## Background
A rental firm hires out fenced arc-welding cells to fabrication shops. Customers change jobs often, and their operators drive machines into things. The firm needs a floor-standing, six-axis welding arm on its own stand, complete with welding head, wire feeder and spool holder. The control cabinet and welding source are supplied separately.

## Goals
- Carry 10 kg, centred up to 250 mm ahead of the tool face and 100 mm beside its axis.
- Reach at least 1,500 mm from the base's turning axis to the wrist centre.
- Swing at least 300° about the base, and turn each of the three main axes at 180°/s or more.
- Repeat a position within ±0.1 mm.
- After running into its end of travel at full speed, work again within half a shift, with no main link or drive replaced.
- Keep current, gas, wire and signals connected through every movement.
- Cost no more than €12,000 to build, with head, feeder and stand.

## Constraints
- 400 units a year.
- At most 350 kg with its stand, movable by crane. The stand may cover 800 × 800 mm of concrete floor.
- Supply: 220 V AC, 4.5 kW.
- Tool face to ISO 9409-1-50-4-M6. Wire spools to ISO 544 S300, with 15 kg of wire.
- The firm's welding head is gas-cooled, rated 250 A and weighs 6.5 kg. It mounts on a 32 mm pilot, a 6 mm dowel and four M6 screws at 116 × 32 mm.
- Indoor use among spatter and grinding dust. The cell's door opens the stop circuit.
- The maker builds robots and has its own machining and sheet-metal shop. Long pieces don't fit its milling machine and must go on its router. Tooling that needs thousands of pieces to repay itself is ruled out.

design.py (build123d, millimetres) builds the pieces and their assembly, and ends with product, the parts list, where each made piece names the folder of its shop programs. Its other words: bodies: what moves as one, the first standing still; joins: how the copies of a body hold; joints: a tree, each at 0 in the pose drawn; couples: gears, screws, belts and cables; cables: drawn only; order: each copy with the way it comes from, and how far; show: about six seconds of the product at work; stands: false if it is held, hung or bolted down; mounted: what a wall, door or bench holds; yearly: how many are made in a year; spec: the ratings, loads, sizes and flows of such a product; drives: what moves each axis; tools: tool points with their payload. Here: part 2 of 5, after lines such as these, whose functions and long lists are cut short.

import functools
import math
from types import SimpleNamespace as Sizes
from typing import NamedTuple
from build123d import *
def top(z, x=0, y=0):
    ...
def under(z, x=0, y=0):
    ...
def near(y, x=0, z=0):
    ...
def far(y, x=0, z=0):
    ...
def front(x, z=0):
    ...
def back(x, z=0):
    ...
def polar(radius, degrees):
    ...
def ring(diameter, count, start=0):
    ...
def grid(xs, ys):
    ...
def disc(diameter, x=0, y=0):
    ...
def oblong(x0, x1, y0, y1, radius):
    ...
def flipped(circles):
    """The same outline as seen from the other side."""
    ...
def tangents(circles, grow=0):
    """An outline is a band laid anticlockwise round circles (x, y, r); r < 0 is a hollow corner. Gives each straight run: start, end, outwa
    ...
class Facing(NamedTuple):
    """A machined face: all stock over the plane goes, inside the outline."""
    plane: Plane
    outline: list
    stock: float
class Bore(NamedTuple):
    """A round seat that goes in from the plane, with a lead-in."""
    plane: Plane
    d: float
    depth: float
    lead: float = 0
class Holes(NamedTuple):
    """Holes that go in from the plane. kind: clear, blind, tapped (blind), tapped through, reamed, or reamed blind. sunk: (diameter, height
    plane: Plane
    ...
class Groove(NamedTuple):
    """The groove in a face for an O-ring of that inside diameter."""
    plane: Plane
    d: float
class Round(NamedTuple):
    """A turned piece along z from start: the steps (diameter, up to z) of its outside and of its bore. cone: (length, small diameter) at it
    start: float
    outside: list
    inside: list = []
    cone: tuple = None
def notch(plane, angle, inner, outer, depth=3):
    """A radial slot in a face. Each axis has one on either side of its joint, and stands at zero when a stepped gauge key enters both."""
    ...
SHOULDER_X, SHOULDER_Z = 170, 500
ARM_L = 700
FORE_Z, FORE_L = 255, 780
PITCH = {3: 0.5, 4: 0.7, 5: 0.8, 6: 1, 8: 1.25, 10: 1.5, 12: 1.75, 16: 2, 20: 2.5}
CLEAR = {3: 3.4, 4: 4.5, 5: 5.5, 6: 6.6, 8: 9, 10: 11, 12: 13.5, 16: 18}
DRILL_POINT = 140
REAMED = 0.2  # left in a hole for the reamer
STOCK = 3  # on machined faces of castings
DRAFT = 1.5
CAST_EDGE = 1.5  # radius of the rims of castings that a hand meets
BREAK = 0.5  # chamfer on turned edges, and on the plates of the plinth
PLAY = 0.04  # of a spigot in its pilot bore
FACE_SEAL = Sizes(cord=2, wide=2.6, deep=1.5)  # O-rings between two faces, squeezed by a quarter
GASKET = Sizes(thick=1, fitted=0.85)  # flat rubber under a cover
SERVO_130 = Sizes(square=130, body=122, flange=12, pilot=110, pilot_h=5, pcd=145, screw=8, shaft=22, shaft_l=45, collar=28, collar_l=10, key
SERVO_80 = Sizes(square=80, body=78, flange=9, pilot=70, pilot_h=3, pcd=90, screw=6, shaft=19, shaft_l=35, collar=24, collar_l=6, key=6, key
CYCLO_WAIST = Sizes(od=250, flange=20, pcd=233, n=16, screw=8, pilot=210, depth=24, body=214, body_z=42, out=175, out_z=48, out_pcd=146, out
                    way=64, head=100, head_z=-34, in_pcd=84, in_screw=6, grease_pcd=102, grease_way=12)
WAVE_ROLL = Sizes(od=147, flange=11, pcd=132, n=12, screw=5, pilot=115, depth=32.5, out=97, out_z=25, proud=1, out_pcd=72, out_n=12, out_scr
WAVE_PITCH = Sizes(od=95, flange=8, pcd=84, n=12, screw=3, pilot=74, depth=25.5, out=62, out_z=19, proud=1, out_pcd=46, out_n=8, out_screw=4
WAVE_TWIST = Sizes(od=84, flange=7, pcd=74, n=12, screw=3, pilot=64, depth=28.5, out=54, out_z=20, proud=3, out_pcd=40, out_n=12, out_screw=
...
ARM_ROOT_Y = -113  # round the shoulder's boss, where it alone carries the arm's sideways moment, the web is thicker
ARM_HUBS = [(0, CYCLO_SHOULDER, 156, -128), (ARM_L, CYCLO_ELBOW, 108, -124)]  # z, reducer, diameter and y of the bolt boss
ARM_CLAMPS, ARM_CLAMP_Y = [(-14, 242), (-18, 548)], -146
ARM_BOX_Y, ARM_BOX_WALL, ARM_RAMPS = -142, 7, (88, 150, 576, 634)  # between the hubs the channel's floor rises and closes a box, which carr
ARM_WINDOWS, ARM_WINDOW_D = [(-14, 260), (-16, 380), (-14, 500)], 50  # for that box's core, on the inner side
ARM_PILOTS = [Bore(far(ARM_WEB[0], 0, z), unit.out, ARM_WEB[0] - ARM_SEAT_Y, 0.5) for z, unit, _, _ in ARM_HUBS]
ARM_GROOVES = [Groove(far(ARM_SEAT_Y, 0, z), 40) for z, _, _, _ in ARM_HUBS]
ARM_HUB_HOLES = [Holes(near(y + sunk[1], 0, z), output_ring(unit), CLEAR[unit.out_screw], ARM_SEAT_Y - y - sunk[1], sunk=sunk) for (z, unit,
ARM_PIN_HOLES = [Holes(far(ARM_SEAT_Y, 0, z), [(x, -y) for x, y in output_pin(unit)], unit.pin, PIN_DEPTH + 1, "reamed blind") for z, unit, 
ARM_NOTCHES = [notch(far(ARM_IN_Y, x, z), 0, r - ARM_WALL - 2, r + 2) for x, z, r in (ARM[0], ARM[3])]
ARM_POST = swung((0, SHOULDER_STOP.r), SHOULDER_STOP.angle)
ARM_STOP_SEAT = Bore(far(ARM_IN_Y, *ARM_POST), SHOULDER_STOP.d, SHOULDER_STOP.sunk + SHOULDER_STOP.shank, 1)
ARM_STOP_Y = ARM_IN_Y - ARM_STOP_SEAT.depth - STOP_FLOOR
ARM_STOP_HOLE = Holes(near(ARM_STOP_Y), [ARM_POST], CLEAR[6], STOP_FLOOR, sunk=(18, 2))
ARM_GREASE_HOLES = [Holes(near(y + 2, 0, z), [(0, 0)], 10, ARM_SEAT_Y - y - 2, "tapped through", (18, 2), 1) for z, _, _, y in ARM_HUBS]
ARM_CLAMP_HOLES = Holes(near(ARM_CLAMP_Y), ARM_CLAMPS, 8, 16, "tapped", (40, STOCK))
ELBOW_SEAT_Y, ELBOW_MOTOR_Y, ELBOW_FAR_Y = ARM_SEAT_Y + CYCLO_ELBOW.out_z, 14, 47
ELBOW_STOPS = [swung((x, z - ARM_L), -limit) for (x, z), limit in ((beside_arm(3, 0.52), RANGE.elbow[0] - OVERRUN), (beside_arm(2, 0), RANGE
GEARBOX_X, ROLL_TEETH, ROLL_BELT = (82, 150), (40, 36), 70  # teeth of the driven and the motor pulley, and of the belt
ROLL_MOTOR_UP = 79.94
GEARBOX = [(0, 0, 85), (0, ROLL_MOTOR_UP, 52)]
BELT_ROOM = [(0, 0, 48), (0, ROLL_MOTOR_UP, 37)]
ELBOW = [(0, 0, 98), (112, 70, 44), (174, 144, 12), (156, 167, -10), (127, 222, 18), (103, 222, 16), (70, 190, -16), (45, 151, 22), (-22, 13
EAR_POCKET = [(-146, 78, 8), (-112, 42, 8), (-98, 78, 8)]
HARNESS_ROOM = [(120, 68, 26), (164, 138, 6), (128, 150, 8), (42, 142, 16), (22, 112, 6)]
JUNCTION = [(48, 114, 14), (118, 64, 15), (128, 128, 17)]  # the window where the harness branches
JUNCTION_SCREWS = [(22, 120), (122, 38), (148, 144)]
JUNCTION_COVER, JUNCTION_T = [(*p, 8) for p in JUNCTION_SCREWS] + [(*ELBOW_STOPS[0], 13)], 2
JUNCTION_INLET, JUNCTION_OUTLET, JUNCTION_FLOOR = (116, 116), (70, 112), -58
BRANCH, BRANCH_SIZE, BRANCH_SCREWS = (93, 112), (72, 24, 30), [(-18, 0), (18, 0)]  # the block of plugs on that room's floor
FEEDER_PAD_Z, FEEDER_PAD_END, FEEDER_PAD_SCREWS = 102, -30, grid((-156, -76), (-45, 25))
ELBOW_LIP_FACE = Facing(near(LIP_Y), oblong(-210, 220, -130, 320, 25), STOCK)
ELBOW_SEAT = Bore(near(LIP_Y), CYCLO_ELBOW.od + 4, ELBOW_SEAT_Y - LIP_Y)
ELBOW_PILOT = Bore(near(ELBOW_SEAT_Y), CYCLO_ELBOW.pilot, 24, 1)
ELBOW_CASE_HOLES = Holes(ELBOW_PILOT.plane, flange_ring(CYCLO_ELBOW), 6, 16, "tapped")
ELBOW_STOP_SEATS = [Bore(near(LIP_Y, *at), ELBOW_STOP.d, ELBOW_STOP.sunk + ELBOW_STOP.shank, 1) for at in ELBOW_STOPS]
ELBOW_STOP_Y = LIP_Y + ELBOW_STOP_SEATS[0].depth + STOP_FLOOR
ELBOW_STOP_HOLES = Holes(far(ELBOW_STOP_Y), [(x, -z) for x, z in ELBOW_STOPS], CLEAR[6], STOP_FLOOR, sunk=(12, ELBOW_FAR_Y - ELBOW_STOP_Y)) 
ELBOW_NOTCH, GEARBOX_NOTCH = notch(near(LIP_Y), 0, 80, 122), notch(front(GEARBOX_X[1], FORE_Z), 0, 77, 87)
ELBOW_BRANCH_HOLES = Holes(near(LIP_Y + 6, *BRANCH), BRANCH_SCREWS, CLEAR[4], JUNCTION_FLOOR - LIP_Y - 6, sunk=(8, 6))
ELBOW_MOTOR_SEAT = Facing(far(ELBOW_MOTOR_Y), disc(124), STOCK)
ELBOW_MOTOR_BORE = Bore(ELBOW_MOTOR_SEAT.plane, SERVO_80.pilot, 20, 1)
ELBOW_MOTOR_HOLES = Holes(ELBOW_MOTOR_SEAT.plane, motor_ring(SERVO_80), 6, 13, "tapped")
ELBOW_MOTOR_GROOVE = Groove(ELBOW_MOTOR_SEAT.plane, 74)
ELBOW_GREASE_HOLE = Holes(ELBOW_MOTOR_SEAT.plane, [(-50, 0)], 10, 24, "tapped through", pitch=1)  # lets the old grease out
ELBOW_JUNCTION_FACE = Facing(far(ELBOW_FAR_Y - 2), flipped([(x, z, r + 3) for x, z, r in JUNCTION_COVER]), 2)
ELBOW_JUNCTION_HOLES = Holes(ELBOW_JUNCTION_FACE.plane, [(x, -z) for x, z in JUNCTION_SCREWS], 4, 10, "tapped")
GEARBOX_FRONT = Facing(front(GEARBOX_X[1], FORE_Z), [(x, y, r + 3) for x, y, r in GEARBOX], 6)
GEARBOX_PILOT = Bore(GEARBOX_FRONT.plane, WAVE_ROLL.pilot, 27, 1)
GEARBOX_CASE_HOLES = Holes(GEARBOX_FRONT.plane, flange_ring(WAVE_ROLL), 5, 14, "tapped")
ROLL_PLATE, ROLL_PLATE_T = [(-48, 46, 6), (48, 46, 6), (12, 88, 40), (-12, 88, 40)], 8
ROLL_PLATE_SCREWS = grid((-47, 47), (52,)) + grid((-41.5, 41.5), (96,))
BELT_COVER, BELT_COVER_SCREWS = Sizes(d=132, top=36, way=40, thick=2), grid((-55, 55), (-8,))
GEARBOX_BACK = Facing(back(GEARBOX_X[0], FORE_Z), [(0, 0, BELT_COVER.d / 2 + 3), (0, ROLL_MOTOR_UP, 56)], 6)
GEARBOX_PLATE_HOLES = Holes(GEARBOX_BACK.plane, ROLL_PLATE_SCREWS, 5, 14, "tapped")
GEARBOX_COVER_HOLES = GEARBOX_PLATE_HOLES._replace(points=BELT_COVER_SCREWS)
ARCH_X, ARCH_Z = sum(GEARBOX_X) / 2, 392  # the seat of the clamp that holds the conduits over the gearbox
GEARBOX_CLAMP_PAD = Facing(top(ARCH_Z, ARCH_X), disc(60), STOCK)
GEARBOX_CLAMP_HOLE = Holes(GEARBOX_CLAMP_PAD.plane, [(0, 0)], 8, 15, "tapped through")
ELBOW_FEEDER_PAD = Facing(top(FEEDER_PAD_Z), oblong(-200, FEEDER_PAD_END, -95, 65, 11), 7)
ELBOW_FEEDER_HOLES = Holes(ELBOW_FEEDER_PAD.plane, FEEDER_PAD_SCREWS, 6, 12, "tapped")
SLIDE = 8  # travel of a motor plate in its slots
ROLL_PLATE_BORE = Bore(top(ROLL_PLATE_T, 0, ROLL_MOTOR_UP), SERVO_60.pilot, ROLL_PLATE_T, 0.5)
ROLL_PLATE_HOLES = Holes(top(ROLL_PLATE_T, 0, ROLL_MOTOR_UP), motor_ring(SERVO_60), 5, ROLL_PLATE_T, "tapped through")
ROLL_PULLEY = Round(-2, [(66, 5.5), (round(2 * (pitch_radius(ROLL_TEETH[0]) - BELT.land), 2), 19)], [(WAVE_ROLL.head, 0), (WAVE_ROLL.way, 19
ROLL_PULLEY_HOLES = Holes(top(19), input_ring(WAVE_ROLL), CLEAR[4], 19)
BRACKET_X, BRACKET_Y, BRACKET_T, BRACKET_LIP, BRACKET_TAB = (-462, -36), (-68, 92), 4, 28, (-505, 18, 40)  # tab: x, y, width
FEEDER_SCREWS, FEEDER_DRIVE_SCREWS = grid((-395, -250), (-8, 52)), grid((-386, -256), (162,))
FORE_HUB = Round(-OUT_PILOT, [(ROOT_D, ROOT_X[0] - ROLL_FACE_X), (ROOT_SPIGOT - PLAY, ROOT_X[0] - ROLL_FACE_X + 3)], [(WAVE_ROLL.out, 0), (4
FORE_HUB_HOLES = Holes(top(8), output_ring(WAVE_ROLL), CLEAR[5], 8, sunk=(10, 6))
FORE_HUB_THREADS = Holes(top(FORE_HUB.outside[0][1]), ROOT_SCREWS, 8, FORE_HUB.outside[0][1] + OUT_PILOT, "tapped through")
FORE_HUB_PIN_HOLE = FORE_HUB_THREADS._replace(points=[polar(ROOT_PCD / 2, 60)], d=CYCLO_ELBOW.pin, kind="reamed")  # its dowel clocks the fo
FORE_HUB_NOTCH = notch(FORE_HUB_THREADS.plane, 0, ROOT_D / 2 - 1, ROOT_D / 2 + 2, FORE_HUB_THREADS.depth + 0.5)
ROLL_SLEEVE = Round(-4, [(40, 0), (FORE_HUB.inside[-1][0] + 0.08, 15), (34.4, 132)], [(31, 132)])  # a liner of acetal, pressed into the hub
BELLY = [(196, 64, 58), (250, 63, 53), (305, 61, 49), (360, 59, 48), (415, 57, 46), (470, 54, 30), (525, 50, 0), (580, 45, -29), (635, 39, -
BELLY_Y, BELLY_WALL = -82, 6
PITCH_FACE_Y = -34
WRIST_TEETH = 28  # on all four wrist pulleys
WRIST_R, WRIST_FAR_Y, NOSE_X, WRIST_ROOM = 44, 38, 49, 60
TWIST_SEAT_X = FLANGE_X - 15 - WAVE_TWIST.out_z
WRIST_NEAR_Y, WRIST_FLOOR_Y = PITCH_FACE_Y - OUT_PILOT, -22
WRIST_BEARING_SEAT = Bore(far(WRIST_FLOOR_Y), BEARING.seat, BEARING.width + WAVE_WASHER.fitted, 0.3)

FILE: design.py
WRIST_SHAFT_HOLE = Holes(far(WRIST_FLOOR_Y - WRIST_BEARING_SEAT.depth), [(0, 0)], 19, 3)
WRIST_OUTPUT_HOLES = Holes(near(PITCH_FACE_Y), output_ring(WAVE_PITCH), CLEAR[4], WRIST_FLOOR_Y - PITCH_FACE_Y)
WRIST_CAP_HOLES = Holes(far(WRIST_FAR_Y), ring(74, 4, 45), 4, 9, "tapped")
WRIST_NOSE_BORES = [Bore(front(TWIST_SEAT_X), WAVE_TWIST.pilot, 30, 0.5), Bore(front(TWIST_SEAT_X - 30), 40, 26)]
WRIST_NOSE_HOLES = Holes(front(TWIST_SEAT_X), flange_ring(WAVE_TWIST), 3, 9, "tapped")
WRIST_NOTCH, NOSE_NOTCH = notch(near(WRIST_NEAR_Y), 90, 39, 46), notch(front(TWIST_SEAT_X), 45, 40, 45)
WRIST_CAP = Round(-8, [(WRIST_ROOM - PLAY, 0), (86, 6)], [(BEARING.seat, CAP_SHIM - 2), (20, 0), (0, 6)])
WRIST_CAP_SCREW_HOLES = Holes(top(6), WRIST_CAP_HOLES.points, CLEAR[4], 6)
WRIST_PULLEY_D = round(2 * (pitch_radius(WRIST_TEETH) - BELT.land), 2)
PULLEY_FLANGE_D, PULLEY_W = WRIST_PULLEY_D + 5, BELT.face + 2 * PULLEY_FLANGE
PITCH_PULLEY = Round(-3, [(WAVE_PITCH.way - PLAY, PULLEY_FLANGE), (WRIST_PULLEY_D, PULLEY_W), (PULLEY_FLANGE_D, PULLEY_W + PULLEY_FLANGE)], [(17, 9), (35, PULLEY_W + PULLEY_FLANGE)])  # its screws clamp the other flange
PITCH_PULLEY_HOLES = Holes(top(9), input_ring(WAVE_PITCH), CLEAR[3], 9 - PULLEY_FLANGE)
TWIST_PULLEY_Y, TWIST_PULLEY_BORE, NEAR_BEARING_Y = -100, 10, WRIST_FLOOR_Y - BEARING.width
SHAFT_SPACER = Round(0, [(15, NEAR_BEARING_Y - TWIST_PULLEY_Y)], [(BEARING.bore, NEAR_BEARING_Y - TWIST_PULLEY_Y)])  # the end screw clamps pulley, spacer and bearing against the collar
CROSS_SHAFT = Round(TWIST_PULLEY_Y - 12.5, [(TWIST_PULLEY_BORE - 0.02, TWIST_PULLEY_Y + 1), (11.8, NEAR_BEARING_Y + 0.5), (BEARING.bore, WRIST_FLOOR_Y), (15, MITRE.nose), (BEARING.bore, WRIST_FAR_Y - 2.5)])
CROSS_KEYS = [(TWIST_PULLEY_Y - 6.3, 3, 10, 10), (MITRE.back - 9, MITRE.key, 10, MITRE.bore)]  # middle, width, length, shaft
CROSS_END_HOLE = Holes(under(CROSS_SHAFT.start), [(0, 0)], 4, 10, "tapped")
TWIST_INPUT_X = TWIST_SEAT_X + WAVE_TWIST.head_z
BEVEL_SHAFT = Round(MITRE.nose + 0.5, [(MITRE.bore - 0.02, MITRE.back + GEAR_SHIM), (16, TWIST_INPUT_X - 5), (WAVE_TWIST.head, TWIST_INPUT_X), (WAVE_TWIST.way - PLAY, TWIST_INPUT_X + 4)])
BEVEL_SHAFT_HOLES = Holes(top(TWIST_INPUT_X), input_ring(WAVE_TWIST), CLEAR[3], 5)
# ISO 9409-1-50-4-M6: pilot 63 h8, recess 31.5 H7, dowel 6 H7
TOOL_FLANGE = Round(-15 - FLANGE_PILOT, [(63 - PLAY, 0)], [(WAVE_TWIST.out, -15), (26, -13), (19, -6), (31.5, 0)])
TOOL_SCREWS, TOOL_DOWEL, TOOL_DOWEL_D, TOOL_DOWEL_L = ring(50, 4), [polar(25, 45)], 6, 16
TWIST_TURN = 15  # of the output's screw circle: the two holes in line with the dowel stay empty
TOOL_FLANGE_HOLES = Holes(top(-7), [polar(WAVE_TWIST.out_pcd / 2, TWIST_TURN + 30 * k) for k in range(WAVE_TWIST.out_n) if k % 6 != 1], CLEAR[3], 8, sunk=(6, 7))
TOOL_PIN_HOLE = Holes(top(0), output_pin(WAVE_TWIST, TWIST_TURN), WAVE_TWIST.pin, 15, "reamed")
TOOL_THREADS = Holes(top(0), TOOL_SCREWS, 6, 10.5, "tapped")
TOOL_DOWEL_HOLE = Holes(top(0), TOOL_DOWEL, TOOL_DOWEL_D, TOOL_DOWEL_L / 2 + 1, "reamed blind")
TOOL_NOTCH = notch(top(0), 135, 31, 34, 0.5 - TOOL_FLANGE.start)
ADAPTER_H, ADAPTER_D, HEAD_PILOT = 26, 134, 32
ADAPTER = Round(-4, [(76, 14), (ADAPTER_D, ADAPTER_H), (HEAD_PILOT - PLAY, ADAPTER_H + 4)], [(63, 0), (22, ADAPTER_H + 4)])
ADAPTER_HOLES = Holes(top(16), TOOL_SCREWS, CLEAR[6], 16, sunk=(11, 10))
ADAPTER_DOWEL_HOLE = Holes(top(ADAPTER_H), TOOL_DOWEL, TOOL_DOWEL_D, ADAPTER_H, "reamed")  # a dowel stands out of each end
ADAPTER_HEAD_HOLES = Holes(top(ADAPTER_H), grid((-58, 58), (-16, 16)), CLEAR[6], 12)
HEAD_W, HEAD_L, HEAD_LID = 140, 485, 6
HEAD_INLET, HEAD_GLAND, INLET_LEAN = (-35, 110, 300), (-57, 110, 300), 30  # mouths of the torch cable's swivel and of the lead's gland, low on the far face, where the forearm never comes
INLET_WAY = (0, *polar(1, INLET_LEAN - 90))
CLUTCH_D, CLUTCH_H = 75, 60  # the neck's break-away mount: it tips at 50 N on the nozzle, 44 N m at the wrist, and its switch opens the stop circuit
NECK = Sizes(d=18, straight=60, r=100, bend=22, end=45, nozzle=60, toward=45)  # swan neck, bent toward the sensor
SENSOR = Sizes(wide=112, at=127, z0=100, z1=300, lens=46, lens_at=97, strap=45)


# ================================================================ modelling helpers
UP, DOWN = (Align.CENTER, Align.CENTER, Align.MIN), (Align.CENTER, Align.CENTER, Align.MAX)


def outline(circles, grow=0):
    """The face inside a band round the circles."""
    if len(circles) == 1:
        (x, y, r), = circles
        return Face(Wire([Edge.make_circle(r + grow, Plane((x, y, 0)))]))
    runs, edges = tangents(circles, grow), []
    for (x, y, r), (_, start, before), (end, onward, after) in zip(circles, runs[-1:] + runs, runs):
        middle = before + ((after - before) % math.tau - math.tau * (r < 0)) / 2
        edges += [Edge.make_three_point_arc(start, (x + (r + grow) * math.cos(middle), y + (r + grow) * math.sin(middle)), end), Edge.make_line(end, onward)]
    return Face(Wire(edges))


def block(plane, circles, length, draft=0, edge=0, grow=0):
    """An outline drawn out of the plane, with draft, its far edge rounded."""
    with BuildPart() as made:
        with BuildSketch(plane):
            add(outline(circles, grow))
        extrude(amount=length, taper=draft)
        if edge:
            fillet(made.faces().sort_by(Axis(plane.origin, plane.z_dir))[-1].edges(), edge)
    return made.part


def both_ways(circles, near_y, far_y, parting=0, draft=1, edges=(0, 0)):
    """An outline in x and z, drawn out to both sides of a parting."""
    return [block(near(parting), circles, parting - near_y, draft, edges[0]), block(far(parting), flipped(circles), far_y - parting, draft, edges[1])]


def blend(start, first, end, last, edge=0, grow=0):
    """A ruled body from one outline to another, its last edge rounded."""
    with BuildPart() as made:
        loft([start * outline(first, grow), end * outline(last, grow)], ruled=True)
        if edge:
            fillet(made.faces().sort_by(Axis(end.origin, end.z_dir))[-1].edges(), edge)
    return made.part


def merge(made, shapes, radius, where=lambda point: True, mode=Mode.ADD):
    """Adds shapes to the part that is being built, with a fillet along the edges where they meet it."""
    add(shapes, mode=mode)
    fillet([edge for edge in made.edges(Select.NEW) if where(edge.center())], radius)


def spun(points, plane=Plane.XY):
    """A half section (r, z) turned about the plane's normal."""
    with BuildPart() as made:
        with BuildSketch(Plane(plane.origin, plane.x_dir, -plane.y_dir)):
            add(Face(Wire.make_polygon(points)))
        revolve(axis=Axis(plane.origin, plane.z_dir))
    return made.part


def drilled_depth(holes):
    """A blind thread is drilled three pitches deeper than it is tapped, and a blind pin hole 1 deeper than it is reamed."""
    return holes.depth + (3 * (holes.pitch or PITCH[holes.d]) if holes.kind == "tapped" else 1)


def cutters(feature):
    """What a machining feature takes away."""
    if isinstance(feature, Facing):
        return [block(feature.plane, feature.outline, feature.stock + 1)]
    if isinstance(feature, Groove):
        inner, outer = ((feature.d + FACE_SEAL.cord + side * FACE_SEAL.wide) / 2 for side in (-1, 1))
        return [spun([(inner, 0), (inner, -FACE_SEAL.deep), (outer, -FACE_SEAL.deep), (outer, 0)], feature.plane)]
    r, depth = feature.d / 2, feature.depth
    if isinstance(feature, Bore):
        mouth = [(r + feature.lead, 0), (r, -feature.lead)] if feature.lead else [(r, 0)]
        return [spun([(0, 0), *mouth, (r, -depth), (0, -depth)], feature.plane)]
    mouth = [(0, feature.sunk[1] + 1), (feature.sunk[0] / 2, feature.sunk[1] + 1), (feature.sunk[0] / 2, 0)] if feature.sunk else [(0, 0)]
    floor = [(0, -depth - (feature.kind == "blind") * r / math.tan(math.radians(DRILL_POINT / 2)))]
    if feature.kind in ("tapped", "reamed blind"):
        core, deep = r - ((feature.pitch or PITCH[feature.d]) if feature.kind == "tapped" else REAMED) / 2, drilled_depth(feature)
        floor = [(core, -depth), (core, -deep), (0, -deep - core / math.tan(math.radians(DRILL_POINT / 2)))]
    hole = spun([*mouth, (r, 0), (r, -depth), *floor])
    return [hole.moved(feature.plane.location * Pos(x, y)) for x, y in feature.points]


def machine(*features):
    """Cuts the features from the part that is being built."""
    add([tool for feature in features for tool in cutters(feature)], mode=Mode.SUBTRACT)


def half_section(piece):
    """The corners (r, z) of a turned piece, its outer edges broken."""
    def side(steps):
        starts = [piece.start, *(z for _, z in steps[:-1])]
        return [point for (d, z), z0 in zip(steps, starts) for point in ((d / 2, z0), (d / 2, z))]
    corners = side(piece.outside) + side(piece.inside or [(0, piece.outside[-1][1])])[::-1]
    for k, (a, b) in enumerate(zip(corners, corners[1:])):
        if a[1] == b[1] and 0 < a[0] - b[0] < BREAK and k < 2 * len(piece.outside) - 1:  # a slight step down from a seat is its lead-in cone
            corners[k + 1] = (b[0], b[1] + 1)
        elif a[1] == b[1] and 0 < b[0] - a[0] < BREAK and k < 2 * len(piece.outside) - 1:
            corners[k] = (a[0], a[1] - 1)
    if piece.cone:
        (length, small), k = piece.cone, 2 * len(piece.outside) - 1
        corners[k:k + 1] = [(corners[k][0], corners[k][1] - length), (small / 2, corners[k][1])]
    out = []
    for a, b, c in zip(corners[-1:] + corners, corners, corners[1:] + corners[:1]):
        before, after = math.dist(a, b), math.dist(b, c)
        outer = (b[0] - a[0]) * (c[1] - b[1]) - (b[1] - a[1]) * (c[0] - b[0]) > 0.5 * before * after
        if outer and b[0] > 0 and min(before, after) > 2.5 * BREAK:
            out += [tuple(p + (q - p) * BREAK / length for p, q in zip(b, end)) for end, length in ((a, before), (c, after))]
        else:
            out.append(b)
    return out


def keyway(bore, width):
    """DIN 6885: from the axis to the floor of a hub's keyway."""
    return bore / 2 + {3: 1.4, 4: 1.8, 5: 2.3, 6: 2.8}[width]


def key_seat(width):
    """DIN 6885: depth of the seat in the shaft."""
    return {3: 1.8, 4: 2.5, 5: 3, 6: 3.5}[width]


def cut_keyway(bore, width, z0, z1):
    with Locations((0, 0, z0)):
        Box(keyway(bore, width), width, z1 - z0, align=(Align.MIN, Align.CENTER, Align.MIN), mode=Mode.SUBTRACT)


def flank(module, teeth, radius, backlash):
    """Half the angle that an involute tooth fills at that radius."""
    involute = lambda angle: math.tan(angle) - angle
    pitch, pressure = module * teeth / 2, math.radians(20)
    return (math.pi * module / 2 - backlash) / (2 * pitch) + involute(pressure) - involute(math.acos(min(1, pitch * math.cos(pressure) / radius)))


def tooth_gaps(teeth):
    """The gaps of a spur gear with a tooth on +x, as faces."""
    pitch, m = GEAR_MODULE * teeth / 2, GEAR_MODULE
    at = lambda r, side: polar(r, 180 / teeth + side * (180 / teeth - math.degrees(flank(m, teeth, r, BACKLASH))))
    radii = (pitch - 0.9 * m, pitch + 0.1 * m, pitch + 1.1 * m)
    root = [polar(pitch - 1.25 * m, 180 / teeth + side * math.degrees(0.32 * m / pitch)) for side in (-1, 1)]
    flanks = [[at(r, side) for r in radii] for side in (-1, 1)]
    gap = Face(Wire([*(Edge.make_three_point_arc(*f) for f in flanks), *Wire.make_polygon([flanks[0][0], *root, flanks[1][0]], close=False).edges(), Edge.make_line(flanks[0][2], flanks[1][2])]))
    return [gap.rotate(Axis.Z, 360 * k / teeth) for k in range(teeth)]


def belt_groove(teeth):
    """The circles of a pulley's groove on +x: the tip before it, its bottom, the tip after it."""
    g, rim = BELT_GROOVE, pitch_radius(teeth) - BELT.land
    bottom, reach = rim - g.depth + g.bottom, g.bottom + g.tip
    side, centre = math.radians(g.flank), rim - g.tip
    angle = math.degrees(math.asin((reach - bottom * math.sin(side)) / centre) + side)
    return [(*polar(centre, -angle), g.tip), (bottom, 0, -g.bottom), (*polar(centre, angle), g.tip)]


def toothed(teeth):
    """The outline of a toothed pulley."""
    return [(*polar(math.hypot(x, y), math.degrees(math.atan2(y, x)) + 360 * k / teeth), r) for k in range(teeth) for x, y, r in belt_groove(teeth)]


def cut_belt_grooves(teeth, z0, z1):
    add(block(top(z0), disc(2 * pitch_radius(teeth)), z1 - z0) - block(top(z0), toothed(teeth), z1 - z0), mode=Mode.SUBTRACT)


def belly_section(x, half, far_y, wall):
    """A full, rounded section of the forearm's far side, leaning in from its foot."""
    foot, half, far_y = BELLY_Y + 2 * wall, half - wall, far_y - wall
    points = []
    for degrees in (0, 2, 8, 18, 32, 50, 70, 85, 90):
        c, s = polar(1, degrees)
        rise = (far_y - foot) * s ** 0.55
        points.append((x, foot + rise, (half - 0.035 * rise) * abs(c) ** 0.55 * (degrees < 90)))
    points += [(x, y, -z) for x, y, z in points[-2::-1]]
    return Face(Wire([Edge.make_spline([Vector(p) for p in points], [Vector(0, 1, -0.035), Vector(0, -1, -0.035)], parameters=list(range(len(points)))), Edge.make_line(points[-1], points[0])]))


# ================================================================ plinth
def make_floor_plate():
    with BuildPart() as plate:
        with BuildSketch():
            RectangleRounded(FLOOR_PLATE, FLOOR_PLATE, PLATE_R)
            Circle(FLOOR_HOLE / 2, mode=Mode.SUBTRACT)
            with Locations(*ANCHORS):
                Circle(ANCHOR_D / 2, mode=Mode.SUBTRACT)
        extrude(amount=FLOOR_T)
        chamfer(plate.faces().sort_by(Axis.Z)[-1].edges().filter_by(lambda edge: math.hypot(*tuple(edge @ 0)[:2]) > COLUMN / 2), BREAK)
    return plate.part


def make_column():
    with BuildPart() as tube:
        with BuildSketch():
            RectangleRounded(COLUMN, COLUMN, COLUMN_R)
            RectangleRounded(COLUMN - 2 * COLUMN_WALL, COLUMN - 2 * COLUMN_WALL, COLUMN_R - COLUMN_WALL, mode=Mode.SUBTRACT)
        extrude(amount=COLUMN_H)
    return tube.part


def make_table():
    with BuildPart() as plate:
        with BuildSketch():
            RectangleRounded(TABLE, TABLE, PLATE_R)
            Circle(TABLE_HOLE / 2, mode=Mode.SUBTRACT)
        extrude(amount=TABLE_T)
        chamfer([edge for face in plate.faces().filter_by(Axis.Z) for edge in face.outer_wire().edges()], BREAK)
        with BuildSketch(TABLE_FACE.plane):
            Circle(TABLE_RIM / 2)
            Circle(TABLE_HOLE / 2, mode=Mode.SUBTRACT)
        extrude(amount=TABLE_FACE.stock)
        machine(TABLE_BOLT_HOLES, TABLE_DOWEL_HOLES)
    return plate.part


# ================================================================ base
@functools.cache
def base_skin():
    sole, half = top(-STOCK), BOX_W / 2
    with BuildPart() as lug:
        add(block(top(BASE_H - 8), STOP_LUG, 9, 2, grow=STOP_LUG_ROOT + 1))
        merge(lug, block(top(BASE_H), STOP_LUG, STOP_LUG_H, 1, 2), STOP_LUG_ROOT)
    with BuildPart() as skin:
        add(block(sole, oblong(-FOOT / 2, FOOT / 2, -FOOT / 2, FOOT / 2, FOOT_R), FOOT_T + STOCK, 2, 3))
        merge(skin, block(sole, disc(BARREL_D), BASE_H + STOCK, DRAFT, 6), 8, lambda point: point.Z > 0)
        merge(skin, block(sole, oblong(BOX_BACK, -90, -half, half, 14), BASE_H + STOCK - 4, 1, 6), 5, lambda point: point.Z > 0)
        add(block(sole, oblong(BOX_BACK - 1, HUMP_X + 3, -half - 1, half + 1, 15), HUMP_H + STOCK, 1, 8))
        rib = blend(top(FOOT_T - 4), oblong(160, RIB_R, -RIB_T / 2 - 2, RIB_T / 2 + 2, 5), top(RIB_H), oblong(162, 174, -RIB_T / 2 + 1, RIB_T / 2 - 1, 4))
        add([rib.rotate(Axis.Z, angle) for angle in RIB_ANGLES])
        merge(skin, block(top(BASE_H - 1), disc(BASE_BOSS_D), 5 + STOCK, 5), 3)
        add(lug.part)
        add(blend(top(FOOT_T - 4), ZERO_RIB[0], top(ZERO_RIB_H), ZERO_RIB[1], 2).rotate(Axis.Z, ZERO_ANGLE))
    return skin.part


@functools.cache
def base_room():
    """Open to the floor, through the deck and to the rear."""
    sole, half, ceiling, (recess, boss) = top(-STOCK), BOX_W / 2, BASE_H - BASE_DECK, DECK_RING
    barrel = BARREL_D / 2 - BASE_WALL - 6
    with BuildPart() as room:
        add(block(sole, disc(BARREL_D - 2 * BASE_WALL), ceiling + STOCK, DRAFT, 8))
        add(block(sole, oblong(BOX_BACK + 19, -90, -half + BASE_WALL, half - BASE_WALL, 10), ceiling + STOCK - 2, 1, 6))
        add(block(top(100), oblong(BOX_BACK + 19, HUMP_X - BASE_WALL, -half + BASE_WALL + 2.5, half - BASE_WALL - 2.5, 9), HUMP_H - BASE_WALL - 100, 1, 6))
        add(spun([(barrel, DECK_RIB_Z), (barrel + 11, DECK_RIB_Z), (barrel + 12, BASE_H), (barrel - 1, BASE_H)]), mode=Mode.SUBTRACT)  # the barrel arches over the box
        merge(room, block(under(BASE_H), disc(boss + 4), BASE_H - DECK_RIB_Z, 2, 3), 8, mode=Mode.SUBTRACT)
        add(block(top(DECK_RIB_Z - 1), disc(recess + 2), BASE_BOSS_Z - STOCK - DECK_RIB_Z + 1, 2, 2))
        rib = block(under(BASE_H), oblong(boss / 2 - 6, barrel + 6, -DECK_RIB_T / 2 - 1, DECK_RIB_T / 2 + 1, 3), BASE_H - DECK_RIB_Z - 3, 1)
        add([rib.rotate(Axis.Z, 360 * (k + 0.5) / DECK_RIBS) for k in range(DECK_RIBS)], mode=Mode.SUBTRACT)
        add([block(under(BASE_H, HARNESS_CLAMP.x, y), disc(22), BASE_H - BASE_CLAMP_HOLES.plane.origin.Z + STOCK, 2) for _, y in BASE_CLAMP_HOLES.points], mode=Mode.SUBTRACT)
        add(block(under(BASE_H), oblong(-15, 15, -barrel - 10, 6 - boss / 2, 3), 2 * (BASE_H - DRAIN_Z) + 2, 2, 2), mode=Mode.SUBTRACT)  # round the drain
        add(block(sole, BASE_COVER, BASE_LEDGE_Z[1] + STOCK, grow=2) - block(sole, BASE_COVER, BASE_LEDGE_Z[1] + STOCK, grow=-BASE_LEDGE), mode=Mode.SUBTRACT)
        add(block(top(100), disc(BASE_SLEEVE_BORE.d - 2 * STOCK), BASE_H + 4 + STOCK - 100))
        add(block(back(BOX_BACK + 25, WINDOW_Z), BASE_WINDOW, 30))
    return room.part


def make_base():
    with BuildPart() as base:
        add(base_skin())
        add(base_room(), mode=Mode.SUBTRACT)
        machine(BASE_SOLE, *BASE_RELIEFS, BASE_SPIGOT, BASE_UNDERSIDE, BASE_PANEL_FACE)
        machine(BASE_PILOT, BASE_SLEEVE_BORE, BASE_COVER_SEAT, BASE_DRAIN_WAY)
        machine(BASE_GROOVE, BASE_SUMP, BASE_NOTCH, BASE_DRAIN_HOLE)
        machine(BASE_BOLT_HOLES, BASE_DOWEL_HOLES, BASE_CARRIER_HOLES, BASE_CLAMP_HOLES, BASE_PANEL_HOLES, BASE_COVER_HOLES, BASE_SUMP_HOLE)
    return base.part


def flat_piece(shape, thickness, screws, screw, window=None):
    """A cover, or with a window its gasket."""
    with BuildPart() as piece:
        with BuildSketch():
            add(shape)
            if window:
                add(window, mode=Mode.SUBTRACT)
            with Locations(*screws):
                Circle(CLEAR[screw] / 2, mode=Mode.SUBTRACT)
        extrude(amount=thickness)
    return piece.part


def make_base_cover():
    return flat_piece(outline(BASE_COVER), BASE_COVER_T, BASE_COVER_SCREWS, 4)


def make_base_gasket():
    return flat_piece(outline(BASE_COVER), GASKET.thick, BASE_COVER_SCREWS, 4, outline(BASE_COVER, -BASE_LEDGE))


def make_plate_gasket():
    return flat_piece(RectangleRounded(PANEL_W, PANEL_H, 8), GASKET.thick, PANEL_SCREWS, 5, outline(BASE_WINDOW))


def make_lid_gasket():
    return flat_piece(RectangleRounded(*LID, 6), GASKET.thick, LID_HOLES.points, 4, RectangleRounded(*LID_WINDOW, 3))


def make_connector_plate():
    with BuildPart() as plate:
        with BuildSketch():
            RectangleRounded(PANEL_W, PANEL_H, 8)
            for socket in SOCKETS:
                with Locations(socket.at):
                    RectangleRounded(socket.cut, SOCKET_CUT_W, 2, mode=Mode.SUBTRACT)
            with Locations(LID_CENTRE):
                RectangleRounded(*LID_WINDOW, 3, rotation=90, mode=Mode.SUBTRACT)
            for centre, fitting in ((WELD_AT, WELD_SOCKET), (GAS_AT, GAS_UNION)):
                with Locations(centre):
                    Circle(fitting.thread / 2 + 0.2, mode=Mode.SUBTRACT)
        extrude(amount=PANEL_T)
        machine(PANEL_HOLES, PANEL_SOCKET_HOLES, PANEL_LID_HOLES, PANEL_EARTH_HOLE)
    return plate.part


def make_battery_lid():
    with BuildPart() as lid:
        with BuildSketch():
            RectangleRounded(*LID, 6)
        extrude(amount=PANEL_T)
        machine(LID_HOLES, LID_BOARD_HOLES)
    return lid.part


def make_battery_board():
    with BuildPart() as board:
        with BuildSketch():
            Rectangle(BOARD_W, BOARD_H)
            with Locations(*BOARD_HOLES):
                Circle(1.6, mode=Mode.SUBTRACT)
            with Locations(*HOLDER_PEGS):
                Circle(PEG_D / 2, mode=Mode.SUBTRACT)
        extrude(amount=BOARD_T)
    return board.part


def make_waist_sleeve():
    with BuildPart() as sleeve:
        add(spun(half_section(WAIST_SLEEVE)))
    return sleeve.part


# ================================================================ turret
def drum(grow, z0, z1):
    """The turret's plan between two heights, its rear overhang flaring out from the skirt."""
    skirt, (out, up) = SKIRT_D / 2 + grow, DRUM_FLARE
    with BuildPart() as body:
        add(block(top(z0), DRUM, z1 - z0, grow=grow))
        add(spun([(0, z0), (skirt, z0), (skirt, DRUM_Z - grow / 2), (skirt + out, DRUM_Z + up - grow / 2), (skirt + out, z1), (0, z1)]), mode=Mode.INTERSECT)
    return body.part

@functools.cache
def turret_skin():
    fall = 200 * math.tan(math.radians(1))
    with BuildPart() as skin:
        add(drum(0, SKIRT_Z, LEDGE_Z + 5))
        with BuildSketch(front(-300)):  # the ledge falls away to both sides
            Polygon((-200, LEDGE_Z - fall), (0, LEDGE_Z), (200, LEDGE_Z - fall), (200, LEDGE_Z + 10), (-200, LEDGE_Z + 10), align=None)
        extrude(amount=600, dir=(1, 0, 0), mode=Mode.SUBTRACT)
        fillet([edge for edge in skin.edges() if edge.center().Z > LEDGE_Z - 5 and abs(edge.center().Y) > 1], 4)
        merge(skin, Part() + both_ways(TOWER, LIP_Y, SHOULDER_MOTOR_Y - 12, edges=(2, 6)), 6)
        add(block(far(5, SHOULDER_X, SHOULDER_Z), oblong(-70, 70, -70, 70, 14), SHOULDER_MOTOR_Y + STOCK - 5, 3))
        add(both_ways(oblong(TOWER_EYE[0] - 17, TOWER_EYE[0] + 17, TOWER_EYE[2] - 40, TOWER_EYE[2] + STOCK, 3), -8, EYE_LUG_Y))
        add([block(far(5, *at), disc(42), SHOULDER_MOTOR_Y + STOCK - 5, 3) for at in RISER_PADS])
        add([blend(far(5), flipped(oblong(x - 8, x + 8, 322, 438, 6)), far(y), flipped(oblong(x - 5, x + 5, 325, 338, 4))) for x, y in BUTTRESSES])
        for (x, y, z), d, long in zip((*OUTLETS, TURRET_CLAMP), (50, 52, 46), (20, 70, 80)):
            merge(skin, block(near(y + long, x, z), disc(d), long + STOCK, 2), 2)
        add(block(far(GLAND[1] - 25, *GLAND[::2]), disc(48), 25 + STOCK, 2))
        add(block(far(170, POST_X, POST_Z), oblong(-38, 38, -42, 42, 8), PAD_Y + STOCK - 170, 3))
    return skin.part


@functools.cache
def tower_room():
    """For the shoulder's reducer and its grease, with the hole for its motor."""
    axis, seat = near(0, SHOULDER_X, SHOULDER_Z), -SHOULDER_SEAT_Y + STOCK
    pilot, mouth, behind = SERVO_130.pilot / 2 - STOCK, -LIP_Y, -SHOULDER_MOTOR_Y - STOCK
    return spun([(0, behind), (pilot, behind), (pilot, -4), (108, -4), (113, 1), (113, 22), (108, 27), (89, 27), (89, seat), (110, seat), (110, mouth), (0, mouth)], axis)


@functools.cache
def turret_rooms():
    """Above the floor, for motor and cables; below it, for the reducer and its gears."""
    motor, ceiling = top(0, WAIST_MOTOR_X), LEDGE_Z - 10
    roof, collar, cored = GEAR_ROOF_Z + GEAR_ROOF_T, GRIP_Z + GRIP_L, GRIP_D / 2 - STOCK
    seat, pilot, pilot_z = CYCLO_WAIST.od / 2 + 3, CYCLO_WAIST.pilot / 2 - STOCK, WAIST_SEAT_Z + TURRET_PILOT.depth
    with BuildPart() as upper:
        add(drum(-TURRET_WALL, TURRET_FLOOR[1], ceiling))
        add(block(top(ceiling - 5), DECK_OPENING, 25))
        add(block(near(1), TOWER_LEG, 68, edge=4))
        add(spun([(0, 200), (seat, 200), (seat, 224), (99, 246), (99, roof - 8), (91, roof), (37, roof), (33, collar), (0, collar)]), mode=Mode.SUBTRACT)
        add(spun([(0, 200), (44, 200), (44, 248), (62, 262), (62, 275), (0, 275)], motor), mode=Mode.SUBTRACT)
        add(block(top(WAIST_MOTOR_Z - 22, WAIST_MOTOR_X), oblong(-66, 66, -66, 66, 14), 22 + STOCK), mode=Mode.SUBTRACT)
        add([block(top(200), [(90, y, 4), (200, y, 4)], 180) for y in (-73, 7)], mode=Mode.SUBTRACT)  # ribs under the tower
        add(block(top(200), [(POST_X, 84, 10), (POST_X, PAD_Y, 10)], roof - 200, edge=3), mode=Mode.SUBTRACT)  # a rib behind the spool post, which also feeds the gear room's roof as it freezes
        add([block(under(LEDGE_Z + 1, *at), disc(22), 28, edge=4) for at in HOOD_SCREWS] + [block(under(LEDGE_Z + 1, *at), disc(34), 39, edge=5) for at in EYES], mode=Mode.SUBTRACT)
        add(block(far(PAD_Y - 23, POST_X, POST_Z), oblong(-32, 32, -36, 36, 8), 23), mode=Mode.SUBTRACT)
        add([block(front(96), TURRET_STOP_WINDOW.outline, 100, grow=TURRET_WALL + 1), block(front(STOP_X - 21), TURRET_STOP_SLOT.outline, 80, grow=11)], mode=Mode.SUBTRACT)  # the walls round the stop pin
    with BuildPart() as lower:
        add(block(top(SKIRT_Z), disc(SKIRT_D - 2 * TURRET_WALL), TURRET_FLOOR[0] - SKIRT_Z, edge=4))
        add(block(top(WAIST_SEAT_Z - STOCK), disc(2 * seat), 10), mode=Mode.SUBTRACT)
        add(spun([(0, 190), (pilot, 190), (pilot, pilot_z), (89, pilot_z + 10), (89, GEAR_ROOF_Z - 4), (85, GEAR_ROOF_Z), (36, GEAR_ROOF_Z), (36, GEAR_ROOF_Z + 5), (cored, GEAR_ROOF_Z + 5), (cored, collar + 5), (0, collar + 5)]))
        add(spun([(0, 226), (32, 226), (36, 230), (36, 252), (52, 266), (52, 292), (0, 292)], motor))
        add(block(front(STOP_X - 6), TURRET_STOP_WINDOW.outline, 50, grow=1) & block(top(SKIRT_Z), disc(SKIRT_D - 2 * TURRET_WALL - 2), 100))
    return upper.part + lower.part


def make_turret():
    with BuildPart() as turret:
        add(turret_skin())
        add([tower_room(), turret_rooms()], mode=Mode.SUBTRACT)
        machine(TURRET_SEAT, TURRET_MOTOR_FACE, TOWER_MOTOR_FACE, TURRET_POST_FACE, TURRET_STOP_WINDOW)
        machine(TURRET_PILOT, TURRET_SEAL_BORE, TURRET_MOTOR_BORE, TOWER_SEAT, TOWER_MOTOR_BORE)
        machine(TOWER_PILOT, TURRET_SLEEVE_RELIEF, TURRET_MOTOR_GROOVE, TOWER_MOTOR_GROOVE)
        machine(TURRET_GRIP_BORE, TURRET_STOP_SLOT, TURRET_NOTCH, TOWER_NOTCH)
        machine(TURRET_CASE_HOLES, TURRET_STOP_HOLES, TURRET_MOTOR_HOLES, TURRET_HOOD_HOLES, TURRET_EYE_HOLES, TURRET_NIPPLE_HOLE, TURRET_GREASE_HOLE)
        machine(TOWER_CASE_HOLES, TOWER_EYE_HOLE, TOWER_MOTOR_HOLES, TOWER_GREASE_HOLE)
        machine(*TURRET_OUTLET_HOLES, TURRET_CLAMP_HOLE, TURRET_POST_HOLES, TURRET_GLAND_HOLE)
    return turret.part


def make_stop_pin():
    """A length of bright flat bar along y, from its tip."""
    with BuildPart() as pin:
        Box(STOP_PIN.thick, STOP_PIN.long, STOP_PIN.wide, align=(Align.CENTER, Align.MIN, Align.MIN))
        machine(STOP_PIN_HOLES)
    return pin.part


def make_stop_post(stop):
    with BuildPart() as post:
        add(spun(half_section(stop_blank(stop))))
        with BuildSketch(Plane.XZ):
            with Locations((stop.neck / 2, stop.shank)):
                RectangleRounded(stop.d, stop.neck_l, STOP_FILLET, align=Align.MIN)
        revolve(axis=Axis.Z, mode=Mode.SUBTRACT)
        machine(STOP_THREAD)
    return post.part


def make_shoulder_stop():
    return make_stop_post(SHOULDER_STOP)


def make_elbow_stop():
    return make_stop_post(ELBOW_STOP)


def hood_shell(wall):
    sole = top(HOOD_Z - STOCK)
    with BuildPart() as shell:
        add(blend(sole, HOOD_BODY[0], top(HOOD_TOP - wall), HOOD_BODY[1], HOOD_EDGE - wall, -wall))
        for foot, crown, z in (HOOD_FLANK, HOOD_WING):
            merge(shell, blend(sole, foot, top(z - wall), crown, 0, -1.4 * wall), 6, lambda point: point.Z > HOOD_Z)
    return shell.part


@functools.cache
def hood_skin():
    return hood_shell(0)


@functools.cache
def hood_room():
    with BuildPart() as room:
        add(hood_shell(HOOD_WALL))
        add([block(top(HOOD_Z - STOCK), [(x, y, 11), (x, y * 1.2, 12)], 50) for x, y in HOOD_SCREWS], mode=Mode.SUBTRACT)
    return room.part


def make_hood():
    with BuildPart() as hood:
        add(hood_skin())
        add(hood_room(), mode=Mode.SUBTRACT)
        machine(HOOD_SOLE)
        machine(HOOD_HOLES)
    return hood.part


def make_centre_gear():
    with BuildPart() as gear:
        add(spun(half_section(CENTRE_GEAR)))
        with BuildSketch(top(CENTRE_GEAR.outside[0][1])):
            add(tooth_gaps(GEAR_TEETH))
        extrude(amount=30, dir=(0, 0, 1), mode=Mode.SUBTRACT)
        machine(CENTRE_GEAR_HOLES)
    return gear.part


def make_pinion():
    with BuildPart() as gear:
        add(spun(half_section(PINION)))
        with BuildSketch(top(PINION.outside[0][1])):
            add(tooth_gaps(PINION_TEETH))
        extrude(amount=30, dir=(0, 0, 1), mode=Mode.SUBTRACT)
        cut_keyway(SERVO_130.shaft, SERVO_130.key, PINION.start, PINION.outside[-1][1])
    return gear.part


def post_holes():
    return [(POST_X + x, POST_Z + z) for x, z in POST_SCREWS] + POST_HUB_SCREWS


def make_spool_post():
    with BuildPart() as post:
        with BuildSketch():
            add(outline(POST))
            with Locations(*post_holes()):
                Circle(CLEAR[8] / 2, mode=Mode.SUBTRACT)
        extrude(amount=POST_T)
    return post.part


def make_post_gusset():
    with BuildPart() as gusset:
        with BuildSketch():
            Polygon(*GUSSET, align=None)
        extrude(amount=GUSSET_T)
    return gusset.part


def bent_edge(plane, thickness, height, width):
    """A 90 degree bend of one thickness's radius and its flange: it leaves along the plane's x and rises along its y."""
    with BuildPart() as lip:
        with BuildSketch(plane):
            with Locations((0, 2 * thickness)):
                Circle(2 * thickness)
                Circle(thickness, mode=Mode.SUBTRACT)
            Rectangle(2 * thickness, 2 * thickness, align=Align.MIN, mode=Mode.INTERSECT)
            with Locations((thickness, 2 * thickness)):
                Rectangle(thickness, height - 2 * thickness, align=Align.MIN)
        extrude(amount=width / 2, both=True)
    return lip.part


def guide_blank(end):
    """The guide arm's plan, from its seat behind the spindle to that end."""
    with BuildSketch() as blank:
        Circle(GUIDE_HUB_D / 2)
        with Locations((0, GUIDE_SIDE)):
            Rectangle(end, GUIDE_W, align=(Align.MIN, Align.CENTER))
        with Locations(*GUIDE_SCREWS):
            Circle(CLEAR[8] / 2, mode=Mode.SUBTRACT)
    return blank.sketch


def make_guide_arm():
    with BuildPart() as arm:
        extrude(guide_blank(GUIDE_L), GUIDE_T)
        add(bent_edge(near(GUIDE_SIDE, GUIDE_L), GUIDE_T, GUIDE_TAB, GUIDE_W))
        machine(GUIDE_EYE_HOLE)
    return arm.part


# ================================================================ lower arm
def arm_box(wall):
    """The side view of the box, so far inside its faces, drawn right across the arm."""
    foot, rise, fall, end = ARM_RAMPS
    inner, web, floor = ARM_IN_Y - wall, ARM_WEB[1] + wall, ARM_BOX_Y + wall
    with BuildPart() as box:
        with BuildSketch(front(-150)) as side:
            Polygon((inner, foot + wall / 2), (inner, end - wall / 2), (web, end - wall / 2), (floor, fall - wall / 2), (floor, rise + wall / 2), (web, foot + wall / 2), align=None)
            fillet(side.vertices().group_by(Axis.X)[0], 30 - wall)
        extrude(amount=300, dir=(1, 0, 0))
    return box.part


@functools.cache
def arm_skin():
    with BuildPart() as channel:
        for floor, half in ((ARM_ROOT_Y, Keep.BOTTOM), (ARM_WEB[1], Keep.TOP)):
            add(split(block(far(ARM_OUT_Y - 1), flipped(ARM), floor - ARM_OUT_Y + 1, DRAFT, 5, -ARM_WALL), top(ARM_L / 2), half, Mode.PRIVATE))
        merge(channel, [block(near(ARM_WEB[1] + 1, 0, z), disc(d), ARM_WEB[1] + 1 - y, 6, 3) for z, _, d, y in ARM_HUBS], 6, mode=Mode.SUBTRACT)
        add(arm_box(0), mode=Mode.SUBTRACT)
        merge(channel, [block(near(ARM_BOX_Y + 1, *at), disc(36), ARM_BOX_Y + 1 - ARM_CLAMP_Y + STOCK, 4) for at in ARM_CLAMPS], 2, mode=Mode.SUBTRACT)
        add(block(near(ARM_WEB[1] + 1, *ARM_POST), [(x, 0, SHOULDER_STOP.boss / 2 + 2) for x in (0, 40)], ARM_WEB[1] - ARM_STOP_Y + 3, 2, 4), mode=Mode.SUBTRACT)  # the stop's boss runs out to the wall
    with BuildPart() as arm:
        add(both_ways(ARM, ARM_OUT_Y, ARM_IN_Y, ARM_SEAT_Y, 2, (3, 2)))
        add(channel.part, mode=Mode.SUBTRACT)
        fillet(arm.faces().sort_by(Axis.Y)[0].inner_wires()[0].edges(), CAST_EDGE)
        add([block(near(ARM_IN_Y + 1, x, z), disc(2 * (r - ARM_WALL)), ARM_IN_Y + 1 - ARM_WEB[0], 3, 3) for x, z, r in (ARM[0], ARM[3])], mode=Mode.SUBTRACT)  # room for the reducers
    return arm.part


@functools.cache
def arm_room():
    with BuildPart() as room:
        add(block(near(ARM_IN_Y - ARM_BOX_WALL), ARM, ARM_IN_Y - ARM_BOX_Y - 2 * ARM_BOX_WALL, DRAFT, 4, -ARM_WALL))
        add(arm_box(ARM_BOX_WALL - 1), mode=Mode.INTERSECT)
        add([block(near(ARM_IN_Y, x, z), disc(2 * (r - ARM_WALL + ARM_BOX_WALL)), ARM_IN_Y - ARM_BOX_Y) for x, z, r in (ARM[0], ARM[3])], mode=Mode.SUBTRACT)
        add([block(far(ARM_BOX_Y, *at), disc(24), 22, 4, 3) for at in ARM_CLAMPS], mode=Mode.SUBTRACT)
        add(block(near(ARM_IN_Y, *ARM_POST), [(x, 0, SHOULDER_STOP.boss / 2) for x in (0, 40)], ARM_IN_Y - ARM_BOX_Y), mode=Mode.SUBTRACT)  # the stop's boss goes right through the box
        add([block(near(ARM_IN_Y, *at), disc(ARM_WINDOW_D), ARM_BOX_WALL + 1) for at in ARM_WINDOWS])
    return room.part


def make_lower_arm():
    with BuildPart() as arm:
        add(arm_skin())
        add(arm_room(), mode=Mode.SUBTRACT)
        machine(*ARM_PILOTS, *ARM_NOTCHES, ARM_STOP_SEAT)
        machine(*ARM_GROOVES, *ARM_HUB_HOLES, *ARM_PIN_HOLES, *ARM_GREASE_HOLES, ARM_CLAMP_HOLES, ARM_STOP_HOLE)
    return arm.part


# ================================================================ elbow
def wedge(x0, x1, parting, reach, draft=1):
    """A slab between x0 and x1 at the parting that thins toward both sides."""
    lean = reach * math.tan(math.radians(draft))
    with BuildPart() as slab:
        with BuildSketch(top(-500)):
            Polygon((x0, parting), (x0 + lean, parting - reach), (x1 - lean, parting - reach), (x1, parting), (x1 - lean, parting + reach), (x0 + lean, parting + reach), align=None)
        extrude(amount=1000)
    return slab.part


@functools.cache
def elbow_skin():
    rear, ahead = GEARBOX_X[0] - 4, GEARBOX_X[1] + 4
    with BuildPart() as gearbox:
        add(block(front(rear, FORE_Z), GEARBOX, ahead - rear))
        add(wedge(rear, ahead, 0, 100), mode=Mode.INTERSECT)
        fillet([edge for edge in gearbox.edges() if edge.center().X < GEARBOX_X[0] and edge.bounding_box().size.Y > 1], CAST_EDGE)
        split(bisect_by=near(LIP_Y - STOCK), keep=Keep.BOTTOM)
    with BuildPart() as skin:
        add(both_ways(ELBOW, LIP_Y - STOCK, ELBOW_FAR_Y, edges=(0, 6)))
        add([gearbox.part, *both_ways(oblong(ARCH_X - 20, ARCH_X + 20, ARCH_Z - 16, ARCH_Z + STOCK, 3), -15, 15)])
        add([block(far(LIP_Y - STOCK - 1), flipped(EAR_POCKET), 72, 2, 3, 2), block(near(ELBOW_FAR_Y + 1), EAR_POCKET, 42, 2, 3, 2)], mode=Mode.SUBTRACT)
    return skin.part


@functools.cache
def elbow_rooms():
    """For the elbow's reducer and motor, for the roll's reducer and belt, and for the harness."""
    seat, pilot, pad = -ELBOW_SEAT_Y + STOCK, SERVO_80.pilot / 2 - STOCK, -ELBOW_MOTOR_Y - STOCK
    drive_room = spun([(0, -ELBOW_FAR_Y), (88, -ELBOW_FAR_Y), (88, 29), (84, 33), (73, 33), (69, 29), (69, 0), (57, pad), (pilot, pad), (pilot, 6), (52, 6), (60, 14), (60, seat), (79, seat), (79, STOCK - LIP_Y), (0, STOCK - LIP_Y)], near(0))
    with BuildPart() as belt_room:
        add(block(front(GEARBOX_X[0] - 4, FORE_Z), BELT_ROOM, 40))
        add(block(front(GEARBOX_X[0] + 22, FORE_Z), [(0, 0, 70), (0, ROLL_MOTOR_UP, 43)], 24, edge=4))
        add(block(front(GEARBOX_X[0] + 30, FORE_Z), disc(WAVE_ROLL.pilot - 2 * STOCK), GEARBOX_X[1] - GEARBOX_X[0] - 26))
    with BuildPart() as harness_room:
        add(block(near(ELBOW_FAR_Y - 11), HARNESS_ROOM, ELBOW_FAR_Y - 11 - LIP_Y - 8, edge=4))
        add(block(near(ELBOW_FAR_Y), JUNCTION, 12))
        add([block(far(LIP_Y, *at), [(0, 0, ELBOW_STOP.boss / 2), (*wall, ELBOW_STOP.boss / 2 + 6)], ELBOW_STOP_Y - LIP_Y + 2, edge=3) for at, wall in zip(ELBOW_STOPS, ((-14, -14), (8, 22)))], mode=Mode.SUBTRACT)  # the stops' bosses run out to the wall
        add([block(near(ELBOW_FAR_Y, *at), disc(14), 20, edge=3) for at in JUNCTION_SCREWS], mode=Mode.SUBTRACT)
        add([block(far(LIP_Y, BRANCH[0] + x, BRANCH[1]), disc(18), JUNCTION_FLOOR - LIP_Y) for x, _ in BRANCH_SCREWS], mode=Mode.SUBTRACT)
    return drive_room, belt_room.part, harness_room.part


def make_elbow():
    with BuildPart() as elbow:
        add(elbow_skin())
        add(list(elbow_rooms()), mode=Mode.SUBTRACT)
        machine(ELBOW_LIP_FACE, ELBOW_MOTOR_SEAT, ELBOW_JUNCTION_FACE, GEARBOX_FRONT, GEARBOX_BACK, GEARBOX_CLAMP_PAD, ELBOW_FEEDER_PAD)
        machine(ELBOW_SEAT, ELBOW_MOTOR_BORE, GEARBOX_PILOT, *ELBOW_STOP_SEATS)
        machine(ELBOW_PILOT, ELBOW_MOTOR_GROOVE, ELBOW_GREASE_HOLE, GEARBOX_CLAMP_HOLE, ELBOW_NOTCH, GEARBOX_NOTCH)
        machine(ELBOW_CASE_HOLES, ELBOW_STOP_HOLES, ELBOW_BRANCH_HOLES, ELBOW_MOTOR_HOLES, ELBOW_JUNCTION_HOLES, GEARBOX_CASE_HOLES, GEARBOX_PLATE_HOLES, GEARBOX_COVER_HOLES, ELBOW_FEEDER_HOLES)
    return elbow.part


def make_junction_cover():
    with BuildPart() as cover:
        with BuildSketch():
            add(outline(flipped(JUNCTION_COVER)))
            for points, d in ((JUNCTION_SCREWS, CLEAR[4]), ([JUNCTION_INLET], SWEEP.thread + 0.4), ([JUNCTION_OUTLET], 32)):
                with Locations(*[(x, -z) for x, z in points]):
                    Circle(d / 2, mode=Mode.SUBTRACT)
        extrude(amount=JUNCTION_T)
    return cover.part


def make_roll_motor_plate():
    with BuildPart() as plate:
        with BuildSketch():
            add(outline(ROLL_PLATE))
            with Locations(*ROLL_PLATE_SCREWS):
                SlotCenterToCenter(SLIDE, CLEAR[5], rotation=90, mode=Mode.SUBTRACT)
        extrude(amount=ROLL_PLATE_T)
        machine(ROLL_PLATE_BORE, ROLL_PLATE_HOLES)
    return plate.part


def make_belt_cover():
    with BuildPart() as cover:
        with BuildSketch() as blank:
            Circle(BELT_COVER.d / 2)
            with Locations((0, BELT_COVER.top)):
                Rectangle(BELT_COVER.d, BELT_COVER.d, align=(Align.CENTER, Align.MIN), mode=Mode.SUBTRACT)
            fillet(blank.vertices().group_by(Axis.Y)[-1], 4)
            Circle(BELT_COVER.way / 2, mode=Mode.SUBTRACT)
            with Locations(*BELT_COVER_SCREWS):
                Circle(CLEAR[5] / 2, mode=Mode.SUBTRACT)
        extrude(amount=BELT_COVER.thick)
    return cover.part


def make_roll_pulley():
    with BuildPart() as pulley:
        add(spun(half_section(ROLL_PULLEY)))
        cut_belt_grooves(ROLL_TEETH[0], ROLL_PULLEY.outside[0][1], ROLL_PULLEY.outside[1][1])
        machine(ROLL_PULLEY_HOLES)
    return pulley.part


def make_feeder_bracket():
    (x0, x1), (y0, y1), (tab_x, tab_y, tab_w), t = BRACKET_X, BRACKET_Y, BRACKET_TAB, BRACKET_T
    with BuildPart() as bracket:
        with BuildSketch():
            with Locations((x0, y0 + 2 * t)):
                Rectangle(x1 - x0, y1 - y0 - 4 * t, align=Align.MIN)
            with Locations((tab_x, tab_y)):
                Rectangle(x0 - tab_x, tab_w, align=(Align.MIN, Align.CENTER))
        extrude(amount=t)
        middle = (x0 + x1) / 2
        add([bent_edge(Plane((middle, y1 - 2 * t, 0), (0, 1, 0), (1, 0, 0)), t, BRACKET_LIP, x1 - x0), bent_edge(Plane((middle, y0 + 2 * t, 0), (0, -1, 0), (-1, 0, 0)), t, BRACKET_LIP, x1 - x0)])
        add(bent_edge(Plane((tab_x, tab_y, 0), (-1, 0, 0), (0, 1, 0)), t, BRACKET_LIP, tab_w))
        machine(Holes(top(t), FEEDER_PAD_SCREWS + FEEDER_SCREWS, CLEAR[6], t))
    return bracket.part

# ================================================================ forearm
def make_forearm_hub():
    with BuildPart() as hub:
        add(spun(half_section(FORE_HUB)))
        machine(FORE_HUB_HOLES, FORE_HUB_THREADS, FORE_HUB_PIN_HOLE, FORE_HUB_NOTCH)
    return hub.part


def make_roll_sleeve():
    with BuildPart() as sleeve:
        add(spun(half_section(ROLL_SLEEVE)))
    return sleeve.part


def belly(wall):
    with BuildPart() as body:
        loft([belly_section(*row, wall) for row in BELLY])
    return body.part
